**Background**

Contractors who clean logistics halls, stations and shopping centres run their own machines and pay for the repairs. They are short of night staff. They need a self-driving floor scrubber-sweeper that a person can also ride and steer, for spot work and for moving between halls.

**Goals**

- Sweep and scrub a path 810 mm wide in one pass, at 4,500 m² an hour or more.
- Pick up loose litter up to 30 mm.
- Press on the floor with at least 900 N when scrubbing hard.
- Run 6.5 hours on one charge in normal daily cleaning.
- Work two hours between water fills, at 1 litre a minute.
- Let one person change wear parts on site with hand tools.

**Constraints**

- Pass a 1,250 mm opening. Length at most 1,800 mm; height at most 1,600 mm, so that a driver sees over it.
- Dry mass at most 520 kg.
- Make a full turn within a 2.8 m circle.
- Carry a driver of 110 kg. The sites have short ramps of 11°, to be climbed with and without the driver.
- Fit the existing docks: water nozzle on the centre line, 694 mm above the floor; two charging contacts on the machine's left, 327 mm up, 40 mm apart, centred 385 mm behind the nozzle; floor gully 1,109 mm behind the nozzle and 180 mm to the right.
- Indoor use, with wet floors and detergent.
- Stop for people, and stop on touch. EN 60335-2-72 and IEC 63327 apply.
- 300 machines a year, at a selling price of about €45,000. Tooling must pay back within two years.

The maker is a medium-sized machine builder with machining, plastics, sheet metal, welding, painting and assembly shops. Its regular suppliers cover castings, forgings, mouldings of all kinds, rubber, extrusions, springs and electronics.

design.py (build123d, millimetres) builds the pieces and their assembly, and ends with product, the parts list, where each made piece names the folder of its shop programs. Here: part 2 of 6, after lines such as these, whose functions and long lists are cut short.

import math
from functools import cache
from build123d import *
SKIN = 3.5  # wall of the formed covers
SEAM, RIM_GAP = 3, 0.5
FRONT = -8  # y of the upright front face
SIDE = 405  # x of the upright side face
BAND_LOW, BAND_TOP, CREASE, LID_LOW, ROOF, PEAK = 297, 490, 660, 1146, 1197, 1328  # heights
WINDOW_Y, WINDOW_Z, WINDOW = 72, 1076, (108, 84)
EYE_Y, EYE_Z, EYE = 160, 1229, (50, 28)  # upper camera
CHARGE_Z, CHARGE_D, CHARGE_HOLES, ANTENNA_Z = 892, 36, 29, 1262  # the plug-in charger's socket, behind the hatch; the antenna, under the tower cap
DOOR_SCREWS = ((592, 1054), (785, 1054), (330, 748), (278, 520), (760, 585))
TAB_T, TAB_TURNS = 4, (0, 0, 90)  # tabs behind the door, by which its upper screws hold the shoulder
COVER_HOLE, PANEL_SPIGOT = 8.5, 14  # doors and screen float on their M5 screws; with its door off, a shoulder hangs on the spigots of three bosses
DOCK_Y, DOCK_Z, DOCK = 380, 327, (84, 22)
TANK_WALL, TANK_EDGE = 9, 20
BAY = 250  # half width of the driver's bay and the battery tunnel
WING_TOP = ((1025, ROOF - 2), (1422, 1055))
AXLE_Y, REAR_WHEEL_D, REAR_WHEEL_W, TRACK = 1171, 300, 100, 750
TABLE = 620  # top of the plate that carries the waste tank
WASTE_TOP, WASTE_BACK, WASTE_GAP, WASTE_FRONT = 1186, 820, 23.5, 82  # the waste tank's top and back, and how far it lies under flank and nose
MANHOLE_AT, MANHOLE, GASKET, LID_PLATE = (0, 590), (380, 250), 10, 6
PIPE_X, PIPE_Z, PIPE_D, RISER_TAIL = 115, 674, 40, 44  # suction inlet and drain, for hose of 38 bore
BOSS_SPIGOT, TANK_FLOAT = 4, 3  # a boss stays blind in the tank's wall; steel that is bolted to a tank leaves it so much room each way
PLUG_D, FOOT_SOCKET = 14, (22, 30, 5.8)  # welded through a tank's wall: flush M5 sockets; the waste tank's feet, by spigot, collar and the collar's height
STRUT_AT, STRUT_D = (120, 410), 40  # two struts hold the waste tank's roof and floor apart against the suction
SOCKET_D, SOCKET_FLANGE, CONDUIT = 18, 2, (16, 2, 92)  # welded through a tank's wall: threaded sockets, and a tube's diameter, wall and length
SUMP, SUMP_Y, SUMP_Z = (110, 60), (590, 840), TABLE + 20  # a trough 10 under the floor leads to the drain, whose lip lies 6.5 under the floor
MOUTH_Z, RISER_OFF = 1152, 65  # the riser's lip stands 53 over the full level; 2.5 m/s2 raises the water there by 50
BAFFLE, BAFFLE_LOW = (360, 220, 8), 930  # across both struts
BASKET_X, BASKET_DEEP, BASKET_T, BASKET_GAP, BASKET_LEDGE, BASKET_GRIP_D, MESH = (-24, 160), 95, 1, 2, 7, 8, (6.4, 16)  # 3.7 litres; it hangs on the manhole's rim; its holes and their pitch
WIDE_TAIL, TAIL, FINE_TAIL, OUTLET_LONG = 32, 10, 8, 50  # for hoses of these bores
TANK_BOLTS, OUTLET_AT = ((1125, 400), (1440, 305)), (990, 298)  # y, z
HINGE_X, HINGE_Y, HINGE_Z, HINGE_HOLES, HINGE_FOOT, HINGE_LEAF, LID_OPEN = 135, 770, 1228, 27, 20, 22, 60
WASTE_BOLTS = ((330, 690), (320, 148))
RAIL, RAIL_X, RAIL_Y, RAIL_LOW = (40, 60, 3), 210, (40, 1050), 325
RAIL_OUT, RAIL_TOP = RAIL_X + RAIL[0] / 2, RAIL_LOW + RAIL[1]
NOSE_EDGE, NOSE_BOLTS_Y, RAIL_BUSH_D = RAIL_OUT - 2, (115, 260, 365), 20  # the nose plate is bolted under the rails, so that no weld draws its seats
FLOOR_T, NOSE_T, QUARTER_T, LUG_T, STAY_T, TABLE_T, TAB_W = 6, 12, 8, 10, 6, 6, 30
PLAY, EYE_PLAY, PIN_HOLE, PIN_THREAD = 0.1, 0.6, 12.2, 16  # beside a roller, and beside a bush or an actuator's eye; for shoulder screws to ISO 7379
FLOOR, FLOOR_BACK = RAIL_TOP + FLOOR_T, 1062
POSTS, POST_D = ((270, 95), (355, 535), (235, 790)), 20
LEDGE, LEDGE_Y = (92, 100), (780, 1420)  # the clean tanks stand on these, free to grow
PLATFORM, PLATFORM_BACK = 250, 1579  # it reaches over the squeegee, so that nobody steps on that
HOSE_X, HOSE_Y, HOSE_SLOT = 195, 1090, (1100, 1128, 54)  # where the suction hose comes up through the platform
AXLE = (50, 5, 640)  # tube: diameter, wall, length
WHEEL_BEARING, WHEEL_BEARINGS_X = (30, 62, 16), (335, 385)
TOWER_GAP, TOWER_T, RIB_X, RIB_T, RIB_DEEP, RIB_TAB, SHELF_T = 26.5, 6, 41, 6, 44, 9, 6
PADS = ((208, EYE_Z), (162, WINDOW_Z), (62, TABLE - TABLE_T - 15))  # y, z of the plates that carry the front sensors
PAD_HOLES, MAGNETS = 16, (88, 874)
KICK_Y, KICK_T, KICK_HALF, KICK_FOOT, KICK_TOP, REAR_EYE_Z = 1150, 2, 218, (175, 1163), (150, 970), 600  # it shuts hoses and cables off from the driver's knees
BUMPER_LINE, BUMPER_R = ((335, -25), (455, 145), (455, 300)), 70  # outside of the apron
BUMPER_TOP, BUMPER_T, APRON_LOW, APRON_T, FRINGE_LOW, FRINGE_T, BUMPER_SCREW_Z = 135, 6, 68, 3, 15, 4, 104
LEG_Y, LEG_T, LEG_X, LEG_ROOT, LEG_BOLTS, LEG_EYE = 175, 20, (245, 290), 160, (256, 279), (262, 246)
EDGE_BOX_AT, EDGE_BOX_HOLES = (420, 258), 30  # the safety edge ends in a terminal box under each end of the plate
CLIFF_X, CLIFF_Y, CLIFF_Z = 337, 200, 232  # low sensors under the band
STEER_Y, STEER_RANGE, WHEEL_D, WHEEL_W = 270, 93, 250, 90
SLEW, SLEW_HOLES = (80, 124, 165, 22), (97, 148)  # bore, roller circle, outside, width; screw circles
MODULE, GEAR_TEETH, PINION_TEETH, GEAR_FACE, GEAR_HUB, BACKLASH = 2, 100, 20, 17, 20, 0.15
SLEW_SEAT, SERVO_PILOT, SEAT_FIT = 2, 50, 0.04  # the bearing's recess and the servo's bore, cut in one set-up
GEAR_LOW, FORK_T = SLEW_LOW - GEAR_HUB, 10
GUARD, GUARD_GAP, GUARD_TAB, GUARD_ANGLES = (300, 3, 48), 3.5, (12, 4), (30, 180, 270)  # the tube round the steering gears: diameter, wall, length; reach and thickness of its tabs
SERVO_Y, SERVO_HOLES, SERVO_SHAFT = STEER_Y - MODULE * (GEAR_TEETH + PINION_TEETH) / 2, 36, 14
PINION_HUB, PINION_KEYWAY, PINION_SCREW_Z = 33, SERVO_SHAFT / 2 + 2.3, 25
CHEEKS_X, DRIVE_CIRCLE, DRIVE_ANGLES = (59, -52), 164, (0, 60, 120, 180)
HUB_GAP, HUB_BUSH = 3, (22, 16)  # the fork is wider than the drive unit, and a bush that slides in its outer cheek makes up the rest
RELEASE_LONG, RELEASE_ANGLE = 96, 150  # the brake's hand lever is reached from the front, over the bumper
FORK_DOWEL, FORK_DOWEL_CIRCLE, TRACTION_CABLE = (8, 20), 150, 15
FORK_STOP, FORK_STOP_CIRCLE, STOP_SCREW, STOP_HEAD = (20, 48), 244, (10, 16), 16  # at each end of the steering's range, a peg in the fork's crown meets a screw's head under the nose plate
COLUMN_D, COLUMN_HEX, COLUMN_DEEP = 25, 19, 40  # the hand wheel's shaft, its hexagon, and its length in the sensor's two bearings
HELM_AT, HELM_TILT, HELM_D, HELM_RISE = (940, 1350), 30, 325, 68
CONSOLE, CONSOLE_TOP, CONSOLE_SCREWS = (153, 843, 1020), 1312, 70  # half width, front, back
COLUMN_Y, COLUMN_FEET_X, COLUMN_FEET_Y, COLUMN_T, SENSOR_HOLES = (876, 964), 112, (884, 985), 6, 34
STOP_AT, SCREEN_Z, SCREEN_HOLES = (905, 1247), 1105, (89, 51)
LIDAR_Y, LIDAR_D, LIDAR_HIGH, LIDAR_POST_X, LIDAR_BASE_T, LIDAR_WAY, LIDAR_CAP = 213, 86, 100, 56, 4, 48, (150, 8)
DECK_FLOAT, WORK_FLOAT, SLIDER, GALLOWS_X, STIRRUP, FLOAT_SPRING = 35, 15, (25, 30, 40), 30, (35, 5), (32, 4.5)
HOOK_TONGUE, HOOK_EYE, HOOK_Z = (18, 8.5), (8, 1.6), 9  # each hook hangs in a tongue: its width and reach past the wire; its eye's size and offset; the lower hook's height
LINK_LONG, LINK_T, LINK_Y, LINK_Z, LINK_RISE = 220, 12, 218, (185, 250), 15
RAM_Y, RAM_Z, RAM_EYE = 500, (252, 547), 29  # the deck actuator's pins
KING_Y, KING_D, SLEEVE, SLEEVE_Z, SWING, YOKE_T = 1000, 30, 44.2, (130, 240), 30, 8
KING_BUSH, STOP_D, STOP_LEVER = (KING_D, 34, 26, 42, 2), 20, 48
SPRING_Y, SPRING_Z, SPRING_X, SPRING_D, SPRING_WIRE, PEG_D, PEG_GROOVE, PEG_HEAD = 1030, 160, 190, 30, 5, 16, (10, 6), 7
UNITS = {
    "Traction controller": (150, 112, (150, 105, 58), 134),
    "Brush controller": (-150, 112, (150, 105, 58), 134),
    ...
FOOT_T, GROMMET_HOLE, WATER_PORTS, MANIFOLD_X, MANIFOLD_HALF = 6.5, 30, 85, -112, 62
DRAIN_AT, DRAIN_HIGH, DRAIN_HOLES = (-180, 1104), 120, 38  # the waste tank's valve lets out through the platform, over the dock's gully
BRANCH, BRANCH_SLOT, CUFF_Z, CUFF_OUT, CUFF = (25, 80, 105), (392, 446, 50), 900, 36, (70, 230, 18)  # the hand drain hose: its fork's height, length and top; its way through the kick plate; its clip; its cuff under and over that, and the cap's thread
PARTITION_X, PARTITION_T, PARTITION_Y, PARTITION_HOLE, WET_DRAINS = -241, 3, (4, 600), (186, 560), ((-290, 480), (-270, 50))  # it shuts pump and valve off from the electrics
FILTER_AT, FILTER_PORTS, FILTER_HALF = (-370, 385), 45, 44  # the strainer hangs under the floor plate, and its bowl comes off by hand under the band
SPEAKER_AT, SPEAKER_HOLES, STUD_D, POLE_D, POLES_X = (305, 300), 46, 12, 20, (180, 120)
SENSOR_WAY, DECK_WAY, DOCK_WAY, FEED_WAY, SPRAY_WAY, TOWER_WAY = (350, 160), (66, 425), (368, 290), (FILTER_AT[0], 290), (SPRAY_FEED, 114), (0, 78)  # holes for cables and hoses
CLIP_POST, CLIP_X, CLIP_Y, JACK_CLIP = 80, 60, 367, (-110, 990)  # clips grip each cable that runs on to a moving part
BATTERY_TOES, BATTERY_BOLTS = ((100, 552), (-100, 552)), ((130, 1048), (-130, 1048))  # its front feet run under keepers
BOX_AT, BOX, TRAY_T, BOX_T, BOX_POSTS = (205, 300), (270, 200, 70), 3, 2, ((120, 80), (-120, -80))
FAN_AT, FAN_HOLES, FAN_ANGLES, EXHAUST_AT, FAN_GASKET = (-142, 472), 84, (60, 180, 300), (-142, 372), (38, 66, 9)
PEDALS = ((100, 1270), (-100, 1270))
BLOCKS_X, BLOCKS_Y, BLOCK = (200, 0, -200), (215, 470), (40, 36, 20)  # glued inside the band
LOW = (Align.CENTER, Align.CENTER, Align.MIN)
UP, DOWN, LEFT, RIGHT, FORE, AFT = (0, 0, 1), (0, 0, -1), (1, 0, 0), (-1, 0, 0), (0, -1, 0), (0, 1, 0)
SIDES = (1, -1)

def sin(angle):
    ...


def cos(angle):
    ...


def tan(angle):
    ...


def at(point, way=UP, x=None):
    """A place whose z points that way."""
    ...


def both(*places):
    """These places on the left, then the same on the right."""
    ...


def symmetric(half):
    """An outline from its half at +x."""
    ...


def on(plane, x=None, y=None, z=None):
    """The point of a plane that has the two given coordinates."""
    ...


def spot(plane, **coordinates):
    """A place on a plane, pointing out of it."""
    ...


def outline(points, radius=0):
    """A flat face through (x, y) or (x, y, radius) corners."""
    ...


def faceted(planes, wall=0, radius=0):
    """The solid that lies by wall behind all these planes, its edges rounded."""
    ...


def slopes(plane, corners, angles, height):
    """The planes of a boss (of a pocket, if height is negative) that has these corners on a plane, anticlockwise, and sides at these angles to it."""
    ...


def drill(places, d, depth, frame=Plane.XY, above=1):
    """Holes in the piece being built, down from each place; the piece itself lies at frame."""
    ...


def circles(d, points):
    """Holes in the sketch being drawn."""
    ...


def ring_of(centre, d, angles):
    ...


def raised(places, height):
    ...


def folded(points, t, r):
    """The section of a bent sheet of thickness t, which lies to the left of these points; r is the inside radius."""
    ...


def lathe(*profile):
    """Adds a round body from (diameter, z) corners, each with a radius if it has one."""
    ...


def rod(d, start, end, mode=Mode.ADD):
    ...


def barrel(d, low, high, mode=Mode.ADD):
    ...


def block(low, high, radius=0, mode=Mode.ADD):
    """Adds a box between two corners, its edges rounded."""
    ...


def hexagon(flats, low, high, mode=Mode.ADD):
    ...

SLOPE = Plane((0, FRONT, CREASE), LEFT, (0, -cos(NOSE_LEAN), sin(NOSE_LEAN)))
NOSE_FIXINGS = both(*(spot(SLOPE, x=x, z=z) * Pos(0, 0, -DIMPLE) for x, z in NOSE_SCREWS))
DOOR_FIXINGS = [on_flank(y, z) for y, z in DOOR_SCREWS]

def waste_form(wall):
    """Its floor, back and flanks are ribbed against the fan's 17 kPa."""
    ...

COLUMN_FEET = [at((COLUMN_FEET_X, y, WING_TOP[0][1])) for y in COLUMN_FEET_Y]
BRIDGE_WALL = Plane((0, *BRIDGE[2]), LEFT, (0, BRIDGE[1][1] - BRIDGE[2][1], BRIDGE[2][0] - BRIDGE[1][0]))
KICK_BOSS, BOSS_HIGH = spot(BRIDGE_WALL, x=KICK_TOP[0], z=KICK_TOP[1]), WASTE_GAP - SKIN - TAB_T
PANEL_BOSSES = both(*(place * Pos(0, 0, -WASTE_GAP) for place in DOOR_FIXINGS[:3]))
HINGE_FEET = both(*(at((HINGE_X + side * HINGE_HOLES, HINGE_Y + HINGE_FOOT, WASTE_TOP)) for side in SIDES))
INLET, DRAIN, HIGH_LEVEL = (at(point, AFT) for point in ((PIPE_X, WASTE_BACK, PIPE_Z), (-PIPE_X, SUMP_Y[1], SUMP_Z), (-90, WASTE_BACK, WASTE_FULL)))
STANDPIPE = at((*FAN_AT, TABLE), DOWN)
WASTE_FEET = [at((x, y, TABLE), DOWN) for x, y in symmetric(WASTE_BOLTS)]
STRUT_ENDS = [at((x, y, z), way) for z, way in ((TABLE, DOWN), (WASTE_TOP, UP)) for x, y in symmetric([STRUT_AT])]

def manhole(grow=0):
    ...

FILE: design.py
def make_waste_tank():
    with BuildPart() as tank:
        add(waste_form(0))
        add(waste_form(TANK_WALL), mode=Mode.SUBTRACT)
        extrude(Plane.XY.offset(WASTE_TOP) * manhole(), amount=-TANK_WALL - 1, mode=Mode.SUBTRACT)
        drill([INLET, DRAIN, STANDPIPE], PIPE_D, TANK_WALL + 1)
        drill([HIGH_LEVEL], 12, TANK_WALL + 1)
        drill(HINGE_FEET, SOCKET_D, TANK_WALL + 8)
        drill(WASTE_FEET, FOOT_SOCKET[0], TANK_WALL + 9)
        drill(STRUT_ENDS, STRUT_D, TANK_WALL + 1)
        drill(PANEL_BOSSES, 12, BOSS_SPIGOT)
    return tank.part


def make_tank_strut():
    with BuildPart() as strut:
        Cylinder(STRUT_D / 2, WASTE_TOP - TABLE, align=LOW)
    return strut.part


def make_lid_gasket():
    with BuildPart() as gasket:
        with BuildSketch():
            add(manhole(26))
            add(manhole(10), mode=Mode.SUBTRACT)
        extrude(amount=GASKET)
    return gasket.part


def make_lid_plate():
    """It stiffens the lid against the suction, and seats on the tank when the gasket is squeezed by 40%."""
    with BuildPart() as plate:
        with BuildSketch():
            add(manhole(8))
            with Locations(*((sum(BASKET_X) / 2, y) for y in RIM_Y)):
                Rectangle(BASKET_X[1] - BASKET_X[0] + 8, 20, mode=Mode.SUBTRACT)  # over the basket's ledges
        extrude(amount=LID_PLATE)
    return plate.part


def make_baffle():
    with BuildPart() as baffle:
        Box(*BAFFLE)
    return baffle.part


RIM_Y = (MANHOLE_AT[1] - MANHOLE[1] / 2, MANHOLE_AT[1] + MANHOLE[1] / 2)
BASKET_LOW, BASKET_WIDE = WASTE_TOP - BASKET_DEEP, BASKET_X[1] - BASKET_X[0] - 2 * BASKET_T
BASKET_LINE = [(RIM_Y[0] + BASKET_GAP, WASTE_TOP), (RIM_Y[0] + BASKET_GAP + BASKET_DEEP / tan(LID_OPEN), BASKET_LOW), (RIM_Y[1] - BASKET_GAP, BASKET_LOW), (RIM_Y[1] - BASKET_GAP, WASTE_TOP)]
BASKET_MIDDLE, BASKET_WAY = (BASKET_LINE[1][0] + BASKET_LINE[2][0]) / 2, Vector(0, -cos(LID_OPEN), sin(LID_OPEN))


def make_basket():
    """The riser blows in through its rear wall. Its front wall leans like the open lid, along which it is drawn out."""
    d, pitch = MESH
    with BuildPart() as basket:
        with BuildSketch(Plane.YZ.offset(BASKET_X[0] + BASKET_T)):
            add(folded([(RIM_Y[0] - BASKET_LEDGE, WASTE_TOP), *BASKET_LINE, (RIM_Y[1] + BASKET_LEDGE, WASTE_TOP)], BASKET_T, 1.5))
        extrude(amount=BASKET_WIDE)
        drill([at((PIPE_X, RIM_Y[1], MOUTH_Z), AFT)], PIPE_D, 5)
        drill([Pos(sum(BASKET_X) / 2, BASKET_MIDDLE, BASKET_LOW + BASKET_T) * place for place in GridLocations(pitch, pitch, 11, 11)], d, BASKET_T)
    return basket.part


def make_basket_shield():
    """The side toward the fan's intake is blind."""
    with BuildPart() as shield:
        extrude(outline(BASKET_LINE, 2.5), amount=BASKET_T)
    return shield.part


def make_basket_side():
    d, pitch = MESH
    with BuildPart() as side:
        add(make_basket_shield())
        with Locations((BASKET_MIDDLE, BASKET_LOW + 40)), GridLocations(pitch, pitch, 11, 4):
            Hole(d / 2)
    return side.part


def make_basket_grip():
    with BuildPart() as grip:
        Cylinder(BASKET_GRIP_D / 2, BASKET_WIDE, align=LOW)
    return grip.part


# ================================================================ frame
def box_tube(length):
    wide, high, wall = RAIL
    with BuildPart() as tube:
        with BuildSketch():
            RectangleRounded(wide, high, 2 * wall)
            RectangleRounded(wide - 2 * wall, high - 2 * wall, wall, mode=Mode.SUBTRACT)
        extrude(amount=length)
        rod(6, (0, 0, length / 2), (0, -high, length / 2), Mode.SUBTRACT)  # vent
    return tube.part


def round_tube(d, wall, length):
    with BuildPart() as tube:
        Cylinder(d / 2, length, align=LOW)
        Hole(d / 2 - wall)
    return tube.part


NOSE_BOLTS = symmetric([(RAIL_X, y) for y in NOSE_BOLTS_Y])


def make_rail():
    with BuildPart() as rail:
        add(box_tube(RAIL_Y[1] - RAIL_Y[0]))
        drill([at((0, RAIL[1] / 2, y - RAIL_Y[0]), AFT) for y in NOSE_BOLTS_Y], RAIL_BUSH_D, RAIL[1])
    return rail.part


def make_rail_bush():
    return tapped_post(RAIL_BUSH_D, RAIL[1], 10, 22)


def make_outrigger():
    return box_tube(POSTS[1][0] + 25 - RAIL_OUT)


def make_cross_tube():
    return box_tube(2 * RAIL_X - RAIL[0])


SLEW_INNER, SLEW_OUTER = (ring_of((0, STEER_Y), d, range(18, 360, 36)) for d in SLEW_HOLES)
SERVO_BOLTS = [(x * SERVO_HOLES, SERVO_Y + y * SERVO_HOLES) for x in SIDES for y in SIDES]
GUARD_SCREWS = ring_of((0, STEER_Y), GUARD[0] + 2 * GUARD_TAB[0], GUARD_ANGLES)
STOP_LEAD = 2 * math.degrees(math.asin((FORK_STOP[0] + STOP_HEAD) / 2 / FORK_STOP_CIRCLE))
STOP_SCREWS = ring_of((0, STEER_Y), FORK_STOP_CIRCLE, [90 + side * (STEER_RANGE + STOP_LEAD) for side in SIDES])
FILTER, SPEAKER = (at((*point, RAIL_TOP), DOWN, AFT) for point in (FILTER_AT, SPEAKER_AT))
FILTER_SCREWS, SPEAKER_SCREWS = ([(x, y + side * half) for side in SIDES] for (x, y), half in ((FILTER_AT, PAD_HOLES), (SPEAKER_AT, SPEAKER_HOLES)))
UNIT_SCREWS = [(x + side * span / 2, y) for x, y, _, span in UNITS.values() for side in SIDES]
BOX_FEET = [(BOX_AT[0] + x, BOX_AT[1] + y) for x, y in BOX_POSTS]
BAND_BLOCKS = [*(at((x, FRONT + SKIN, FLOOR)) for x in BLOCKS_X), *both(*(at((SIDE - SKIN, y, FLOOR), UP, AFT) for y in BLOCKS_Y))]
BLOCK_SCREWS = [place * Pos(0, BLOCK[1] - 12, BLOCK[2]) for place in BAND_BLOCKS]
DOCK_SCREWS = [(SIDE - 24, DOCK_Y + side * 30) for side in SIDES]
FLOOR_WAYS = [(0, STEER_Y), *symmetric([SENSOR_WAY, DECK_WAY]), DOCK_WAY, FEED_WAY, SPRAY_WAY]
STAY_X = SIDE - SKIN - STAY_T
SLIDER_X = RAM_EYE / 2 + EYE_PLAY - PLAY
FLOAT_SPRING_X, FLOAT_SPRING_LONG = SLIDER_X + SLIDER[2] + STIRRUP[1] / 2, RAM_Z[1] - STIRRUP[0] - FLOOR - HOOK_Z
CLIP_WIDE, CLIP_T, CLIP_LINER, CLIP_BEND = 12, 0.8, 1.5, 1.5  # rubber-lined P-clips to DIN 3016
CLIP_SIZES = {15: (14.5, 6.74, 293), 9: (13, 5.03, 283), 5: (11.5, 3.62, 272)}  # by cable: its distance from the screw; the rubber's straight run and its angle round the loop
CLIP_Z = FLOOR + CLIP_POST + CLIP_T + CLIP_LINER + 9 / 2
CLIPS = [at((side * CLIP_X, CLIP_Y, FLOOR + CLIP_POST), UP, (-side, 0, 0)) for side in SIDES]
LARGE_CLIP = at((CLIP_X - 2, STEER_Y, FLOOR + CLIP_POST), UP, FORE)
SMALL_CLIP = at((*JACK_CLIP, PLATFORM), DOWN, LEFT)
CLIP_SEATS, SMALL_CLIP_SEAT = [place * Pos(CLIP_SIZES[d][0], 0) for place, d in zip([*CLIPS, LARGE_CLIP], (9, 9, TRACTION_CABLE))], SMALL_CLIP * Pos(CLIP_SIZES[5][0], 0)


def make_nose_plate():
    notch = [(x, LEG_Y + side * (LEG_T / 2 + 7)) for x, side in ((NOSE_EDGE, -1), (LEG_ROOT - 4, -1), (LEG_ROOT - 4, 1), (NOSE_EDGE, 1))]  # round a bumper leg and its welds
    with BuildPart() as plate:
        with BuildSketch():
            add(outline(symmetric([(NOSE_EDGE, 90), *notch, (NOSE_EDGE, 385)]), 8))
            with Locations((0, STEER_Y)):
                Circle(GUARD[0] / 2 + 2)
            circles(134, [(0, STEER_Y)])
            circles(SERVO_PILOT + SEAT_FIT, [(0, SERVO_Y)])
            circles(5, SLEW_OUTER + GUARD_SCREWS)
            circles(11, NOSE_BOLTS)
            circles(6, SERVO_BOLTS)
            circles(STOP_SCREW[0], STOP_SCREWS)
            SlotCenterPoint((EXHAUST_AT[0], EXHAUST_AT[1] + 30), EXHAUST_AT, PIPE_D + 2, mode=Mode.SUBTRACT)
        extrude(amount=NOSE_T)
        drill([at((0, STEER_Y, 0), DOWN)], SLEW[2] + SEAT_FIT, SLEW_SEAT)
    return plate.part


def make_floor_plate():
    with BuildPart() as plate:
        with BuildSketch():
            add(outline(symmetric([(285, 2), (STAY_X, 180), (STAY_X, 555), (BAY - 3, 555), (BAY - 3, 885), (RAIL_OUT - 6, 885), (RAIL_OUT - 6, FLOOR_BACK)]), 6))
            with Locations((0, DOOR_SCREWS[3][0])):
                Rectangle(2 * (STAY_X + STAY_T), TAB_W)  # a tongue under each door stay
            for y, size in ((SERVO_Y, (104, 104)), (RAM_Y - 18, (84, 96))):
                with Locations((0, y)):
                    RectangleRounded(*size, 10, mode=Mode.SUBTRACT)
            circles(56, [FAN_AT])  # cooling air for the fan's motor
            circles(PIPE_D + 0.3, [EXHAUST_AT])
            circles(GROMMET_HOLE, FLOOR_WAYS)
            circles(6, BATTERY_BOLTS)
            circles(5, [*UNIT_SCREWS, *SPEAKER_SCREWS, *BOX_FEET, *(place.position for place in BLOCK_SCREWS + CLIP_SEATS)])
            circles(5.5, DOCK_SCREWS + FILTER_SCREWS)
            circles(20, WET_DRAINS)
            circles(14, symmetric(WASTE_BOLTS[1:]))  # for the key that turns the waste tank's front screws
        extrude(amount=FLOOR_T)
    return plate.part


PARTITION_WAY = at((PARTITION_X + PARTITION_T, *PARTITION_HOLE), LEFT)


def make_partition():
    (front, back), top = PARTITION_Y, TABLE - TABLE_T - 2
    with BuildPart() as wall:
        with BuildSketch():
            add(outline([(front, FLOOR), (back, FLOOR), (back, top, 6), (front, top, 6)]))
            circles(GROMMET_HOLE, [PARTITION_HOLE])
        extrude(amount=PARTITION_T)
    return wall.part


def make_quarter_plate():
    with BuildPart() as plate:
        with BuildSketch():
            add(outline([(900, RAIL_LOW - 5), (957, 240), (1105, 205), (1128, 112, 25), (1214, 112, 25), (1240, 203), (PLATFORM_BACK + 6, 203), (PLATFORM_BACK + 6, 325), (1260, 325), (1145, 422), (1060, 422), (1020, RAIL_TOP - 8), (900, RAIL_TOP - 8)], 12))
            circles(AXLE[0] + 0.4, [(AXLE_Y, REAR_WHEEL_D / 2)])
            circles(WIDE_TAIL + 2 * TANK_FLOAT, [OUTLET_AT])
            circles(11, TANK_BOLTS[:1])
            with Locations(TANK_BOLTS[1]):
                SlotCenterToCenter(2 * TANK_FLOAT, 10, mode=Mode.SUBTRACT)
        extrude(amount=QUARTER_T)
    return plate.part


def make_ledge():
    with BuildPart() as ledge:
        with BuildSketch():
            add(outline([(0, -LEDGE[1] / 2), (LEDGE[0], -LEDGE[1] / 2, 15), (LEDGE[0], LEDGE[1] / 2, 15), (0, LEDGE[1] / 2)]))
        extrude(amount=QUARTER_T)
    return ledge.part


def make_axle_tube():
    d, wall, length = AXLE
    with BuildPart() as tube:
        Cylinder(d / 2, length)
        Hole(d / 2 - wall)
        rod(5, (0, 0, 0), (d, 0, 0), Mode.SUBTRACT)  # vent
    return tube.part


def make_stub_axle():
    shoulder, end = WHEEL_BEARINGS_X[0] - AXLE[2] / 2, WHEEL_BEARINGS_X[1] + WHEEL_BEARING[2] - AXLE[2] / 2 - 0.5
    seat = WHEEL_BEARING[0] - 0.01  # g6 for 6206 bearings
    with BuildPart() as stub:
        lathe((0, -45), (37.8, -45), (39.8, -44), (39.8, 0), (AXLE[0] - 2, 0), (AXLE[0] - 2, 8), (37, 8), (37, shoulder), (seat, shoulder), (seat, end - 1), (seat - 2, end), (0, end))
        barrel(10, end - 26, end, Mode.SUBTRACT)
    return stub.part


def make_wheel_spacer():
    with BuildPart() as spacer:
        Cylinder(18.5, WHEEL_BEARINGS_X[1] - WHEEL_BEARINGS_X[0] - WHEEL_BEARING[2], align=LOW)
        Hole(WHEEL_BEARING[0] / 2 + 0.15)
    return spacer.part


PEDAL_SCREWS = [(x, y + side * 85) for x, y in PEDALS for side in SIDES]
PEDAL_WAYS = [(x, y + 45) for x, y in PEDALS]  # each lead leaves under its pedal
DRAIN_SCREWS, KICK_SCREWS = [(DRAIN_AT[0] + side * DRAIN_HOLES, DRAIN_AT[1]) for side in SIDES], symmetric([KICK_FOOT])


def make_platform():
    with BuildPart() as platform:
        with BuildSketch(Plane.YZ):
            add(folded([(PLATFORM_BACK, 208), (PLATFORM_BACK, PLATFORM), (RAIL_Y[1] + FLOOR_T, PLATFORM), (RAIL_Y[1] + FLOOR_T, RAIL_TOP - 20)], FLOOR_T, 8))
        extrude(amount=RAIL_OUT, both=True)
        for points, d in ((PEDAL_SCREWS + DRAIN_SCREWS + KICK_SCREWS, 5), (PEDAL_WAYS, 20), ([DRAIN_AT], 42)):
            drill([at((x, y, PLATFORM)) for x, y in points], d, FLOOR_T)
        with BuildSketch(Plane.XY.offset(PLATFORM)):
            SlotCenterPoint((HOSE_X, sum(HOSE_SLOT[:2]) / 2), (HOSE_X, HOSE_SLOT[0]), HOSE_SLOT[2])
        extrude(amount=-FLOOR_T, mode=Mode.SUBTRACT)
        drill([at((x, y, PLATFORM)) for x in range(-180, 181, 40) for y in range(1400, 1521, 40)], 14, FLOOR_T)  # grip and drainage
    return platform.part


MANIFOLD_SCREWS = [(MANIFOLD_X + side * 60, OUTLET_AT[0] - 15) for side in SIDES]
MANIFOLD_THREADS = [at((x - MANIFOLD_X, y - OUTLET_AT[0], 0), DOWN) for x, y in MANIFOLD_SCREWS]
PEG_TOP = PLATFORM + LUG_T + 5
STOP_REACH = SLEEVE / 2 + YOKE_T + STOP_D / 2
STOP_PEGS = symmetric([(STOP_REACH * cos(SWING) + STOP_LEVER * sin(SWING), KING_Y + STOP_LEVER * cos(SWING) - STOP_REACH * sin(SWING))])
SPRING_PEGS = symmetric([(SPRING_X, SPRING_Y)])


def make_king_plate():
    with BuildPart() as plate:
        with BuildSketch():
            add(outline(symmetric([(RAIL_OUT, KING_Y - 35), (RAIL_OUT, KING_Y + 47)])))
            circles(KING_D + 0.3, [(0, KING_Y)])
            circles(STOP_D + 0.3, STOP_PEGS)
            circles(PEG_D + 0.3, SPRING_PEGS)
            circles(5.5, MANIFOLD_SCREWS)
            circles(5, [SMALL_CLIP_SEAT.position])
        extrude(amount=LUG_T)
    return plate.part


def make_king_pin():
    collar, end, d = PLATFORM - SLEEVE_Z[1] - KING_BUSH[4] - 2 * PLAY, PLATFORM - SLEEVE_Z[0] + KING_BUSH[4], KING_D - 0.06
    with BuildPart() as pin:
        lathe((0, -16), (KING_D - 2, -16), (KING_D, -15), (KING_D, 0), (KING_BUSH[3], 0), (KING_BUSH[3], collar), (d, collar), (d, end - 1), (d - 2, end), (0, end))
        barrel(10, end - 26, end, Mode.SUBTRACT)
    return pin.part


def make_stop_peg():
    with BuildPart() as peg:
        Cylinder(STOP_D / 2, 36, align=LOW)
    return peg.part


def make_spring_peg():
    """The spring's hook slips over the head, and is drawn into the groove behind it."""
    d, wide = PEG_GROOVE
    near = PEG_TOP - SPRING_Z - wide / 2
    far, end = near + wide, near + wide + PEG_HEAD
    with BuildPart() as peg:
        lathe((0, 0), (PEG_D, 0), (PEG_D, near), (d, near), (d, far), (PEG_D, far), (PEG_D, end - 1), (PEG_D - 2, end), (0, end))
    return peg.part


def make_link_hanger():
    with BuildPart() as hanger:
        with BuildSketch():
            add(outline([(LINK_Y - 22, LINK_Z[0] - 22, 20), (LINK_Y + 22, LINK_Z[0] - 22, 20), (LINK_Y + 60, RAIL_TOP - 20), (LINK_Y - 22, RAIL_TOP - 20)], 5))
            circles(10, [(LINK_Y, z) for z in LINK_Z])
        extrude(amount=LUG_T)
    return hanger.part


def make_gallows():
    y, low, high, half = RAM_Y, RAM_Z[1] - SLIDER[1] / 2, RAM_Z[1] + SLIDER[1] / 2 + DECK_FLOAT, SLIDER[0] / 2 + 0.3
    with BuildPart() as gallows:
        with BuildSketch():
            add(outline([(y + 32, FLOOR, 0), (y + 62, FLOOR, 0), (y + 62, high + 12), (y - 25, high + 12), (y - 25, low - 16), (y + 32, low - 16, 4)], 12))
            add(outline([(y - half, low), (y + half, low), (y + half, high), (y - half, high)]), mode=Mode.SUBTRACT)
        extrude(amount=LUG_T)
    return gallows.part


def make_float_slider():
    with BuildPart() as slider:
        Box(*SLIDER, align=LOW)
        Hole(PIN_HOLE / 2)
    return slider.part


def make_spring_stirrup():
    (drop, t), (wide, reach) = STIRRUP, HOOK_TONGUE
    with BuildPart() as stirrup:
        with BuildSketch():
            add(outline(symmetric([(wide / 2, -drop - reach, 6), (wide / 2, -24, 6), (15, -10, 6), (15, 14, 12)])))
            circles(PIN_HOLE, [(0, 0)])
            circles(HOOK_EYE[0], [(0, HOOK_EYE[1] - drop)])
        extrude(amount=t)
    return stirrup.part


def make_spring_lug():
    wide, reach = HOOK_TONGUE
    with BuildPart() as lug:
        with BuildSketch():
            add(outline(symmetric([(wide / 2, 0), (wide / 2, HOOK_Z + reach, 6)])))
            circles(HOOK_EYE[0], [(0, HOOK_Z - HOOK_EYE[1])])
        extrude(amount=STIRRUP[1])
    return lug.part


def make_float_spring():
    return round_tube(*FLOAT_SPRING, FLOAT_SPRING_LONG)


def tapped_post(d, high, thread, deep):
    with BuildPart() as post:
        Cylinder(d / 2, high, align=LOW)
        barrel(thread, high - deep, high, Mode.SUBTRACT)
    return post.part


def make_table_post():
    return tapped_post(POST_D, TABLE - TABLE_T - FLOOR, 6, 16)


def tab(wide, below, above, d, holes, t=STAY_T):
    with BuildPart() as strip:
        with BuildSketch():
            add(outline(symmetric([(wide / 2, -below), (wide / 2, above)]), 3))
            circles(d, holes)
        extrude(amount=t)
    return strip.part


def make_door_stay():
    return tab(TAB_W, DOOR_SCREWS[3][1] - RAIL_TOP - FLOOR_T, 14, 5, [(0, 0)])


def make_door_tab():
    return tab(TAB_W, 14, TABLE + 8 - DOOR_SCREWS[4][1], 5, [(0, 0)])


def make_shoulder_tab():
    return tab(TAB_W, 16, 72, PANEL_SPIGOT + 3, [(0, 0)], TAB_T)


def make_sensor_stay():
    return tab(50, 30, RAIL_TOP - CLIFF_Z, 5.5, symmetric([(PAD_HOLES, 0)]))


def make_band_block():
    with BuildPart() as boss_block:
        Box(*BLOCK, align=(Align.CENTER, Align.MIN, Align.MIN))
        drill([Pos(0, BLOCK[1] - 12, BLOCK[2])], 5.5, BLOCK[2])
    return boss_block.part


KICK_HEAD = [on(BRIDGE_WALL.offset(BOSS_HIGH), x=0, z=KICK_TOP[1] + rise) for rise in (30, -35)]
KICK_FACE = Plane((0, KICK_Y, PLATFORM), LEFT, (0, KICK_HEAD[1].Z - PLATFORM, KICK_Y - KICK_HEAD[1].Y)).offset(KICK_T)
REAR_EYE, CUFF_CLIP = spot(KICK_FACE, x=0, z=REAR_EYE_Z), spot(KICK_FACE, x=DRAIN_AT[0], z=CUFF_Z)
KICK_FIXINGS = [*(Pos(x, y, PLATFORM + KICK_T) for x, y in KICK_SCREWS), *raised(both(KICK_BOSS), BOSS_HIGH + KICK_T)]


def make_kick_plate():
    with BuildPart() as plate:
        with BuildSketch(Plane.YZ):
            add(folded([*((p.Y, p.Z) for p in KICK_HEAD), (KICK_Y, PLATFORM), (KICK_FOOT[1] + 10, PLATFORM)], KICK_T, 2))
        extrude(amount=KICK_HALF, both=True)
        drill(KICK_FIXINGS[:2], 5.5, KICK_T)
        drill(KICK_FIXINGS[2:], COVER_HOLE, KICK_T)
        drill([seat * Pos(side * PAD_HOLES, 0) for seat in (REAR_EYE, CUFF_CLIP) for side in SIDES], 5.5, KICK_T)
        drill([REAR_EYE], 14, KICK_T)  # for the camera's plug
        low, high, wide = BRANCH_SLOT
        with BuildSketch(Plane(spot(KICK_FACE, x=DRAIN_AT[0], z=(low + high) / 2))):
            SlotCenterToCenter(high - low, wide, rotation=90)
        extrude(amount=-KICK_T, mode=Mode.SUBTRACT)
    return plate.part


# ---------------------------------------------------------------- tank table and tower
TOWER = SLOPE.offset(-TOWER_GAP - TOWER_T)
DOOR_TABS = both(DOOR_FIXINGS[4] * Pos(0, 0, -SKIN - STAY_T))
CHARGE_PORT = spot(SLOPE.offset(-TOWER_GAP), x=0, z=CHARGE_Z)
CHARGE_FIXINGS = both(CHARGE_PORT * Pos(CHARGE_HOLES, 0))
FAN_SCREWS = ring_of(FAN_AT, 2 * FAN_HOLES, FAN_ANGLES)
SHELF = PEAK - SKIN - SHELF_T
LIDAR = at((0, LIDAR_Y, PEAK))
LIDAR_POSTS = both(LIDAR * Pos(LIDAR_POST_X, 0, LIDAR_BASE_T))

def make_table():
    """It has no window over the electrics, since it is also their roof."""
    y = DOOR_SCREWS[4][0]
    ear = [(on(Plane(DOOR_TABS[0]), y=y + dy, z=TABLE).X, y + dy) for dy in (-25, 25)]
    with BuildPart() as table:
        with BuildSketch():
            add(outline(symmetric([(132, PADS[2][0] - 3), (132, 3), (280, 3), (388, 178), (388, 680), *ear, (370, WASTE_BACK - 5)]), 6))
            with Locations(*symmetric([(RIB_X + RIB_T / 2, PADS[2][0])])):
                Rectangle(RIB_T + 2 * PLAY, 2 * RIB_TAB, mode=Mode.SUBTRACT)  # each tower rib stands in a slot
            circles(FOOT_SOCKET[1] + 4, symmetric(WASTE_BOLTS))
            circles(FAN_GASKET[1] + 2, [FAN_AT])
            circles(5, FAN_SCREWS)
            with Locations(TOWER_WAY):
                RectangleRounded(70, 22, 5, mode=Mode.SUBTRACT)
            with Locations((-PIPE_X, sum(SUMP_Y) / 2)):
                RectangleRounded(SUMP[0] + 8, SUMP_Y[1] - SUMP_Y[0] + 8, TANK_EDGE, mode=Mode.SUBTRACT)  # for the sump
        extrude(amount=TABLE_T)
        with Locations(*((x, y, TABLE_T) for x, y in symmetric(POSTS))):
            CounterSinkHole(3.3, 6.75, counter_sink_angle=90)
    return table.part


def make_tower_plate():
    local = lambda x, z: (x, TOWER.to_local_coords(on(TOWER, x=x, z=z)).Y)
    with BuildPart() as plate:
        with BuildSketch():
            add(outline(symmetric([local(x, z) for x, z in ((70, 745), (138, 670), (138, TABLE), (272, TABLE), (272, 680), (74, 1160), (54, SHELF - 1.6))]), 4))
            for z, size in ((EYE_Z, (76, 62)), (WINDOW_Z, (72, 70)), (955, (64, 50))):
                with Locations(local(0, z)):
                    RectangleRounded(*size, 6, mode=Mode.SUBTRACT)
            circles(5, [TOWER.to_local_coords(place.position) for place in NOSE_FIXINGS + CHARGE_FIXINGS])
            circles(CHARGE_D + 0.5, [TOWER.to_local_coords(CHARGE_PORT.position)])
        extrude(amount=TOWER_T)
    return plate.part


def make_tower_rib():
    edge = lambda depth, z: (on(TOWER.offset(-depth), x=0, z=z).Y, z)
    with BuildPart() as rib:
        with BuildSketch():
            add(outline([*((PADS[2][0] + y, TABLE - z) for y, z in ((-3, 0), (-3, TABLE_T), (RIB_TAB, TABLE_T), (RIB_TAB, 0), (RIB_TAB + 4, 0))), edge(RIB_DEEP, 645), edge(RIB_DEEP, SHELF), edge(0, SHELF), edge(0, 740), (45, 645)]))
        extrude(amount=RIB_T)
    return rib.part


def make_sensor_pad():
    with BuildPart() as pad:
        with BuildSketch():
            Rectangle(2 * RIB_X, 30)
            circles(5.5, symmetric([(PAD_HOLES, 0)]))
            circles(12, [(0, 0)])
        extrude(amount=STAY_T)
    return pad.part


def make_lidar_shelf():
    with BuildPart() as shelf:
        with BuildSketch():
            add(outline(symmetric([(46, -32), (65, -6), (65, 40)]), 5))
            circles(LIDAR_WAY, [(0, 0)])
            circles(6, symmetric([(LIDAR_POST_X, 0)]))
        extrude(amount=SHELF_T)
    return shelf.part


def make_lidar_base():
    with BuildPart() as base:
        with BuildSketch():
            Circle(LIDAR_D / 2)
            SlotCenterToCenter(2 * LIDAR_POST_X, 18)
            circles(6.6, symmetric([(LIDAR_POST_X, 0)]))
            circles(5.5, symmetric([(PAD_HOLES, 0)]))
            circles(14, [(0, 0)])
        extrude(amount=LIDAR_BASE_T)
    return base.part


def make_lidar_cap():
    d, high = LIDAR_CAP
    with BuildPart() as cap:
        lathe((0, 0), (d - 3, 0), (d, 1.5), (d, 4), (d - 20, high), (0, high))
        drill(both(Pos(LIDAR_POST_X, 0, high)), 6.6, high)
    return cap.part


# ---------------------------------------------------------------- bumper
BUMPER_PATH = symmetric(BUMPER_LINE[::-1])[::-1]


def bumper_spots(run, shares, z):
    """Places on one straight of the apron, pointing out."""
    a, b = (Vector(*p, z) for p in BUMPER_PATH[run:run + 2])
    return [at(a + (b - a) * share, (b - a).cross(Vector(UP))) for share in shares]


BUMPER_SCREWS = [place for run, shares in enumerate(((0.3,), (0.5,), (0.15, 0.5, 0.85), (0.5,), (0.7,))) for place in bumper_spots(run, shares, BUMPER_SCREW_Z)]
EDGE_BOXES = both(at((*EDGE_BOX_AT, BUMPER_TOP - BUMPER_T), UP, AFT))
EDGE_BOX_THREADS = both(Pos(EDGE_BOX_HOLES, 0))


def bumper_strip(inset, t):
    """The plan of a strip that follows the apron."""
    corners = [Vector(*p) for p in BUMPER_PATH]
    ways = [(b - a).normalized() for a, b in zip(corners, corners[1:])]
    line = [tuple(p + Vector(UP).cross(a + b) * (inset / (1 + a.dot(b))))[:2] for p, a, b in zip(corners, ways[:1] + ways, ways + ways[-1:])]
    return folded(line, t, BUMPER_R - inset - t)


def make_bumper_leg():
    """Its head is welded round the rail and under the floor plate."""
    top, inside = RAIL_LOW - NOSE_T, RAIL_OUT - RAIL[0]
    head = [(RAIL_OUT - 10, top), (RAIL_OUT - 10, RAIL_LOW), (inside, RAIL_LOW), (inside, RAIL_TOP), (LEG_ROOT, RAIL_TOP), (LEG_ROOT, top)]
    with BuildPart() as leg:
        with BuildSketch():
            add(outline([(LEG_X[0], BUMPER_TOP), (LEG_X[1], BUMPER_TOP), (LEG_X[1], 255, 12), *head, (LEG_X[0], 240, 12)]))
            circles(14, [LEG_EYE])  # for a lashing hook
        extrude(amount=LEG_T)
        drill([at((x, BUMPER_TOP, LEG_T / 2), FORE) for x in LEG_BOLTS], 8, 18)
    return leg.part


def make_bumper_plate():
    front, corner, end = BUMPER_LINE
    with BuildPart() as plate:
        with BuildSketch():
            add(outline(symmetric([(*front, BUMPER_R), (*corner, BUMPER_R), end, (405, end[1]), (335, 205), (215, 205), (150, 80)]), 10))
            circles(9, symmetric([(x, LEG_Y) for x in LEG_BOLTS]))
            circles(5.5, [(box * hole).position for box in EDGE_BOXES for hole in EDGE_BOX_THREADS])
        extrude(amount=BUMPER_T)
    return plate.part


def make_apron():
    with BuildPart() as apron:
        extrude(Plane.XY.offset(APRON_LOW) * bumper_strip(0, APRON_T), amount=BUMPER_TOP - BUMPER_T - APRON_LOW)
        drill(BUMPER_SCREWS, 6.6, APRON_T)
    return apron.part


def make_fringe():
    with BuildPart() as fringe:
        extrude(Plane.XY.offset(FRINGE_LOW) * bumper_strip(APRON_T, FRINGE_T), amount=BUMPER_SCREW_Z + 16 - FRINGE_LOW)
        drill(BUMPER_SCREWS, 6.6, APRON_T + FRINGE_T)
        for run, first, last, count in ((1, 0.16, 0.78, 8), (2, 0.07, 0.93, 33), (3, 0.22, 0.84, 8)):
            with Locations(bumper_spots(run, [first + (last - first) * k / (count - 1) for k in range(count)], FRINGE_LOW)):
                Box(2, 2 * (APRON_LOW - FRINGE_LOW - 3), 20, mode=Mode.SUBTRACT)
    return fringe.part


def make_safety_edge():
    with BuildPart() as edge:
        extrude(Plane.XY.offset(BUMPER_TOP - 13) * bumper_strip(-15, 15), amount=17)
        outer = [e for e in edge.edges().filter_by(Axis.X) if e.center().Y < BUMPER_LINE[0][1] - 10]
        fillet(outer, 8)
    return edge.part


def make_edge_box():
    with BuildPart() as box:
        block((-EDGE_BOX_HOLES - 8, -15, -20), (EDGE_BOX_HOLES + 8, 15, 0), 2)
        drill(EDGE_BOX_THREADS, 5, 10)
    return box.part


# ================================================================ steering and drive
def gear_face(teeth):
    """Involute teeth of 20 degrees, the first on +x."""
    pitch = MODULE * teeth / 2
    base, root, tip = pitch * cos(20), pitch - 1.25 * MODULE, pitch + MODULE
    involute = lambda r: math.degrees(math.tan(math.acos(base / r)) - math.acos(base / r))
    half = lambda r: 90 / teeth - math.degrees(BACKLASH / 2 / pitch) + involute(pitch) - involute(max(r, base))
    polar = lambda r, angle: Vector(r * cos(angle), r * sin(angle))
    flank, edges = (max(root, base), pitch, tip), []
    for k in range(teeth):
        middle = 360 * k / teeth
        for side in SIDES:
            edges.append(Edge.make_three_point_arc(*(polar(r, middle + side * half(r)) for r in flank)))
            edges += [Edge.make_line(*(polar(r, middle + side * half(r)) for r in (root, base)))] if base > root else []
        edges.append(Edge.make_line(polar(tip, middle - half(tip)), polar(tip, middle + half(tip))))
        edges.append(Edge.make_line(polar(root, middle + half(root)), polar(root, middle + 360 / teeth - half(root))))
    return Face(Wire.combine(edges)[0])


FORK_DOWELS = ring_of((0, 0), FORK_DOWEL_CIRCLE, (90, 270))
FORK_STOP_AT = (0, FORK_STOP_CIRCLE / 2)
PINION = Pos(0, SERVO_Y, GEAR_LOW + 1) * Rot(0, 0, 90 - 180 / PINION_TEETH)
PINION_SCREW = PINION * at((-SERVO_SHAFT / 2 - 9.99, 0, PINION_SCREW_Z), RIGHT)
GUARD_FRAME = at((0, STEER_Y, RAIL_LOW - NOSE_T), DOWN)
KEY_WAY, KEY_WAY_D = PINION_SCREW * Pos(0, 0, 14), 8  # the set screw is reached through the guard


def make_steering_gear():
    with BuildPart() as gear:
        extrude(gear_face(GEAR_TEETH), amount=GEAR_FACE, dir=UP)
        spigot = SLEW[0] - 0.04
        lathe((0, GEAR_FACE), (112, GEAR_FACE), (112, GEAR_HUB), (spigot, GEAR_HUB), (spigot, GEAR_HUB + 4), (spigot - 2, GEAR_HUB + 5), (0, GEAR_HUB + 5))
        Hole(33)
        with PolarLocations(SLEW_HOLES[0] / 2, 10, 18):
            Hole(2.75)
        drill([Pos(*p, GEAR_FACE) for p in FORK_DOWELS], FORK_DOWEL[0], GEAR_FACE)
    return gear.part


def make_steering_pinion():
    with BuildPart() as pinion:
        extrude(gear_face(PINION_TEETH), amount=GEAR_FACE, dir=UP)
        lathe((0, GEAR_FACE), (33, GEAR_FACE), (33, PINION_HUB - 1), (31, PINION_HUB), (0, PINION_HUB))
        Hole(SERVO_SHAFT / 2)
        block((0, -2.5, 0), (PINION_KEYWAY, 2.5, PINION_HUB), mode=Mode.SUBTRACT)  # keyway to DIN 6885
        rod(5, (0, 0, PINION_SCREW_Z), (-20, 0, PINION_SCREW_Z), Mode.SUBTRACT)
    return pinion.part


def make_gear_guard():
    with BuildPart() as guard:
        add(round_tube(*GUARD))
        drill([KEY_WAY], KEY_WAY_D, 8, GUARD_FRAME)
    return guard.part


def make_guard_tab():
    reach, t = GUARD_TAB
    return tab(24, reach, 9, 5.5, [(0, 0)], t)


def make_fork_crown():
    with BuildPart() as crown:
        with BuildSketch():
            Circle(GUARD[0] / 2 - GUARD[1] - GUARD_GAP)  # it closes the gear guard from below
            circles(44, [(0, 0)])
            Rectangle(96, TRACTION_CABLE + 2, align=(Align.MIN, Align.CENTER), mode=Mode.SUBTRACT)  # the motor cable's way ends short of the teeth
            circles(5.5, [(x, y - STEER_Y) for x, y in SLEW_INNER])
            circles(FORK_DOWEL[0] + PLAY, FORK_DOWELS)
            circles(FORK_STOP[0] + 0.3, [FORK_STOP_AT])
        extrude(amount=FORK_T)
    return crown.part


def make_fork_stop():
    d, long = FORK_STOP
    with BuildPart() as peg:
        Cylinder(d / 2, long, align=LOW)
    return peg.part


DRIVE_HOLES = ring_of((0, 0), DRIVE_CIRCLE, DRIVE_ANGLES)
FORK_REACH = GEAR_LOW - FORK_T - WHEEL_D / 2


def make_motor_cheek():
    with BuildPart() as plate:
        with BuildSketch():
            add(outline(symmetric([(98, -24, 8), (98, FORK_REACH)])))
            with Locations((0, -30)):
                SlotCenterToCenter(60, 131, rotation=90, mode=Mode.SUBTRACT)
            circles(9, DRIVE_HOLES)
            circles(TRACTION_CABLE + 2, [(0, FORK_REACH)])
        extrude(amount=FORK_T)
    return plate.part


def make_outer_cheek():
    with BuildPart() as plate:
        with BuildSketch():
            add(outline(symmetric([(24, -26, 18), (55, FORK_REACH)])))
            circles(HUB_BUSH[0], [(0, 0)])
        extrude(amount=FORK_T)
    return plate.part


def make_hub_bush():
    d, long = HUB_BUSH[0] - 0.06, HUB_BUSH[1]
    with BuildPart() as bush:
        lathe((11, 0), (d - 2, 0), (d, 1), (d, long - 0.5), (d - 1, long), (11, long))
    return bush.part


def make_slew_outer():
    _, pitch, d, wide = SLEW
    with BuildPart() as ring:
        lathe((pitch + 0.5, 0), (d, 0), (d, wide), (pitch + 0.5, wide), (pitch + 0.5, 17), (pitch + 12.5, 11), (pitch + 0.5, 5))
        with Locations(Rot(180, 0, 0)), PolarLocations(SLEW_HOLES[1] / 2, 10, 18):
            CounterBoreHole(2.75, 4.75, 5.4)
    return ring.part


def make_slew_inner():
    bore, pitch, _, wide = SLEW
    with BuildPart() as ring:
        lathe((bore, 0), (pitch - 0.5, 0), (pitch - 0.5, 5), (pitch + 0.4, 5), (pitch + 12.4, 11), (pitch + 0.4, 17), (pitch - 0.5, 17), (pitch - 0.5, wide), (bore, wide))
        with PolarLocations(SLEW_HOLES[0] / 2, 10, 18):
            Hole(2.5)
    return ring.part


def make_steering_servo():
    with BuildPart() as servo:
        block((-45, -45, 0), (45, 45, 10), 2)
        lathe((0, -4), (SERVO_PILOT - 1, -4), (SERVO_PILOT, -3.5), (SERVO_PILOT, 10), (64, 10), (64, 85), (0, 85))  # pilot and gearbox
        block((-30, -30, 85), (30, 30, 180), 5)
        barrel(54, 180, 205)  # encoder
        block((28, -12, 150), (44, 12, 174), 2)  # socket
        with GridLocations(2 * SERVO_HOLES, 2 * SERVO_HOLES, 2, 2):
            Hole(3.3)
        barrel(SERVO_SHAFT + 0.1, -4, 30, Mode.SUBTRACT)
    return servo.part


def make_servo_shaft():
    end = GEAR_LOW + 1 - RAIL_LOW
    with BuildPart() as shaft:
        barrel(SERVO_SHAFT - 0.02, end, 30)
        block((0, -2.48, end + 2), (SERVO_SHAFT / 2 + 2, 2.48, end + 30))  # key
    return shaft.part


def make_wheel_gearbox():
    inner, outer = CHEEKS_X
    with BuildPart() as gearbox:
        lathe((0, outer), (50, outer), (50, -42), (149.9, -42), (149.9, 46), (186, 46), (186, inner), (0, inner))
        drill([Pos(x, y, inner) for x, y in DRIVE_HOLES], 8, 13)
        barrel(10, outer, outer + 22, Mode.SUBTRACT)
    return gearbox.part


def make_traction_motor():
    with BuildPart() as motor:
        lathe((0, CHEEKS_X[0]), (130, CHEEKS_X[0]), (130, 128, 6), (0, 128))
        block((-24, 55, 95), (24, 82, 127), 3)  # terminal box
    return motor.part


def make_parking_brake():
    with BuildPart() as brake:
        lathe((0, 128), (90, 128), (90, 146, 2), (50, 146), (50, 154, 2), (0, 154))  # the encoder is its outer step
        grip = Vector(*ring_of((0, 0), 2 * RELEASE_LONG, [RELEASE_ANGLE])[0], 136)
        revolve(Rot(0, 0, RELEASE_ANGLE - 90) * (Plane.XZ * outline([(44, 132), (53, 132), (53, 140), (44, 140)])), Axis.Z, 180)  # the hand release's yoke
        rod(7, (grip.X / 2, grip.Y / 2, grip.Z), grip)
        with Locations(grip):
            Sphere(9)
    return brake.part


def make_drive_wheel():
    half = WHEEL_W / 2
    with BuildPart() as wheel:
        lathe((150, 3 - half), (196, 3 - half), (200, -half), (WHEEL_D, -half, 9), (WHEEL_D, half, 9), (200, half), (196, half - 3), (150, half - 3))
    return wheel.part


def make_rear_wheel():
    half, seat = REAR_WHEEL_W / 2, WHEEL_BEARING[1] - 0.03  # N7
    near, far = WHEEL_BEARINGS_X[0] + WHEEL_BEARING[2] - TRACK / 2, WHEEL_BEARINGS_X[1] - TRACK / 2
    with BuildPart() as wheel:
        hub = [(90, 10, 5), (86, 28), (seat, 28), (seat, far), (55, far), (55, near), (seat, near), (seat, -42), (86, -42), (90, -6, 5)]
        rim = [(226, -6, 5), (236, -half), (REAR_WHEEL_D, -half, 14), (REAR_WHEEL_D, half, 14), (250, half), (250, half - 8), (251.6, half - 8), (251.6, half - 14), (232, half - 14), (226, 10, 5)]
        lathe(*hub, *rim)
    return wheel.part


def make_hub_cap():
    with BuildPart() as cap:
        lathe((0, 9), (130, 8, 300), (222, 3), (226, 0.5), (230, 3), (249.8, 2, 3), (249.8, -8.1), (251.2, -8.1), (249, -14), (245, -14), (245, -2), (130, 5, 300), (0, 6))
    return cap.part


def bearing_ring(size, outer, balls=False):
    bore, d, wide = size
    race = bore + 0.32 * (d - bore)
    with BuildPart() as ring:
        Cylinder((d if outer else race) / 2, wide, align=LOW)
        Hole((race + 0.1 if outer else bore) / 2)
        if outer:
            for z in (0, wide - 0.3):
                barrel(d - 0.3 * (d - bore), z, z + 0.3, Mode.SUBTRACT)  # seals
        if balls:
            row = [(race / 2 + r + 0.05 * outer, wide / 2 + z) for r, z in ((-1, -4), (0, -4), (5, -2), (5, 2), (0, 4), (-1, 4))]
            revolve(Plane.XZ * outline(row), Axis.Z, mode=Mode.SUBTRACT if outer else Mode.ADD)
    return ring.part


# ---------------------------------------------------------------- driver's station
HELM = at((0, *HELM_AT), (0, sin(HELM_TILT), cos(HELM_TILT)))
DESK = HELM * Pos(0, 0, -HELM_RISE)
COLUMN_SEAT = DESK * Pos(0, 0, -SKIN - COLUMN_T)
CONSOLE_FRAME = Plane.XY.offset(WING_TOP[0][1])
CONSOLE_SIDES = slopes(CONSOLE_FRAME, [(x, y, WING_TOP[0][1]) for x, y in symmetric([(CONSOLE[0], y) for y in CONSOLE[1:]])], (85, 80, 85, 85), CONSOLE_TOP - WING_TOP[0][1])
CONSOLE_FIXINGS = both(DESK * Pos(CONSOLE_SCREWS, 20))
STOP = spot(CONSOLE_SIDES[0], y=STOP_AT[0], z=STOP_AT[1])
STOP_WAY = STOP * Pos(0, 8)
STOP_FIXINGS = [STOP * Pos(side * PAD_HOLES, -8, -SKIN) * Rot(180, 0, 0) for side in SIDES]
CONSOLE_WAY = spot(CONSOLE_SIDES[3], x=0, z=WING_TOP[0][1] + 18)
KEY_SWITCH, RESET_BUTTON = (DESK * Pos(-118, y) for y in (45, 5))


@cache
def console_form(wall):
    return faceted([*CONSOLE_SIDES, Plane(DESK)], wall, 10)


def make_console():
    with BuildPart() as console:
        add(CONSOLE_FRAME.to_local_coords(console_form(0) - console_form(SKIN)))
        split(bisect_by=Plane.XY.offset(RIM_GAP))
        drill([DESK], 34, 5, CONSOLE_FRAME)
        drill([CONSOLE_WAY], 24, 5, CONSOLE_FRAME)
        drill([KEY_SWITCH, RESET_BUTTON, STOP_WAY], 16, 5, CONSOLE_FRAME)
        drill(CONSOLE_FIXINGS + STOP_FIXINGS, 5.5, 5, CONSOLE_FRAME)
    return console.part


COLUMN_BASE = WING_TOP[0][1] + SOCKET_FLANGE


def make_column_foot():
    """It also ties the two clean tanks together."""
    x, front, back = COLUMN_FEET_X + 14, COLUMN_FEET_Y[0] - 14, COLUMN_FEET_Y[1] + 14
    with BuildPart() as foot:
        with BuildSketch():
            add(outline(symmetric([(50, COLUMN_Y[1] - 24), (50, front), (x, front), (x, back)]), 8))
            circles(6 + 2 * TANK_FLOAT, [place.position for place in both(*COLUMN_FEET)])
        extrude(amount=COLUMN_T)
    return foot.part


def make_column_bracket():
    with BuildPart() as bracket:
        with BuildSketch(Plane.YZ):
            add(folded([*((y, on(Plane(COLUMN_SEAT), x=0, y=y).Z) for y in COLUMN_Y), (COLUMN_Y[1], COLUMN_BASE + COLUMN_T)], COLUMN_T, 8))
        extrude(amount=95, both=True)
        drill([DESK], COLUMN_D + 3, 10)
        drill([*CONSOLE_FIXINGS, *both(DESK * Pos(SENSOR_HOLES, 0))], 5, 10)
    return bracket.part


def make_steering_sensor():
    with BuildPart() as sensor:
        with BuildSketch():
            SlotCenterToCenter(2 * SENSOR_HOLES, 18)
            circles(5.5, symmetric([(SENSOR_HOLES, 0)]))
        extrude(amount=-FOOT_T)
        lathe((0, 0), (54, 0), (54, -22), (31, -COLUMN_DEEP - 3), (0, -COLUMN_DEEP - 3))
        barrel(COLUMN_D + 0.1, -COLUMN_DEEP, 0, Mode.SUBTRACT)
    return sensor.part


def make_steering_column():
    with BuildPart() as column:
        barrel(COLUMN_D, -COLUMN_DEEP, 22)
        hexagon(COLUMN_HEX, 22, 47.5)
        barrel(8, 28, 47.5, Mode.SUBTRACT)
    return column.part


def make_hand_wheel():
    rise, rim = HELM_RISE + SKIN + COLUMN_T, HELM_D / 2 - 12
    with BuildPart() as wheel:
        lathe(*((2 * rim + 24 * a, rise + 12 * b, 11) for a, b in ((-1, -1), (1, -1), (1, 1), (-1, 1))))
        lathe((0, 22), (50, 22), (72, 32, 5), (70, 66, 5), (0, 66))
        for angle in (270, 30, 150):
            rod(18, (20 * cos(angle), 20 * sin(angle), 44), (rim * cos(angle), rim * sin(angle), rise))
        knob = Vector(rim * cos(42), rim * sin(42), rise)
        rod(13, knob, knob + Vector(0, 0, 28))
        with Locations(knob + Vector(0, 0, 38)):
            Sphere(19)
        hexagon(COLUMN_HEX + 0.05, 22, 48, Mode.SUBTRACT)
        barrel(26, 48, 66, Mode.SUBTRACT)
    return wheel.part


def make_stop_box():
    with BuildPart() as box:
        block((-32, -32, -20), (32, 32, 62), 19)
        split(bisect_by=Plane.XY)
        rod(42, (12, 0, 31), (40, 0, 31), Mode.SUBTRACT)
        drill([at((side * PAD_HOLES, -8, 0), DOWN) for side in SIDES], 5, 9.5)
    return box.part


def make_stop_button():
    with BuildPart() as button:
        lathe((0, 0), (20, 0), (20, 9), (36, 9, 1), (36, 21, 8), (0, 21))
    return button.part


def make_key_switch():
    with BuildPart() as switch:
        lathe((0, -28), (16, -28), (16, 0), (21, 0), (19, 4), (0, 4))
        block((-1, -10, 4), (1, 10, 26), 0.9)
    return switch.part


def make_reset_button():
    with BuildPart() as button:
        lathe((0, -28), (16, -28), (16, 0), (21, 0), (19, 3), (13, 3), (13, 5, 1), (0, 5))
    return button.part
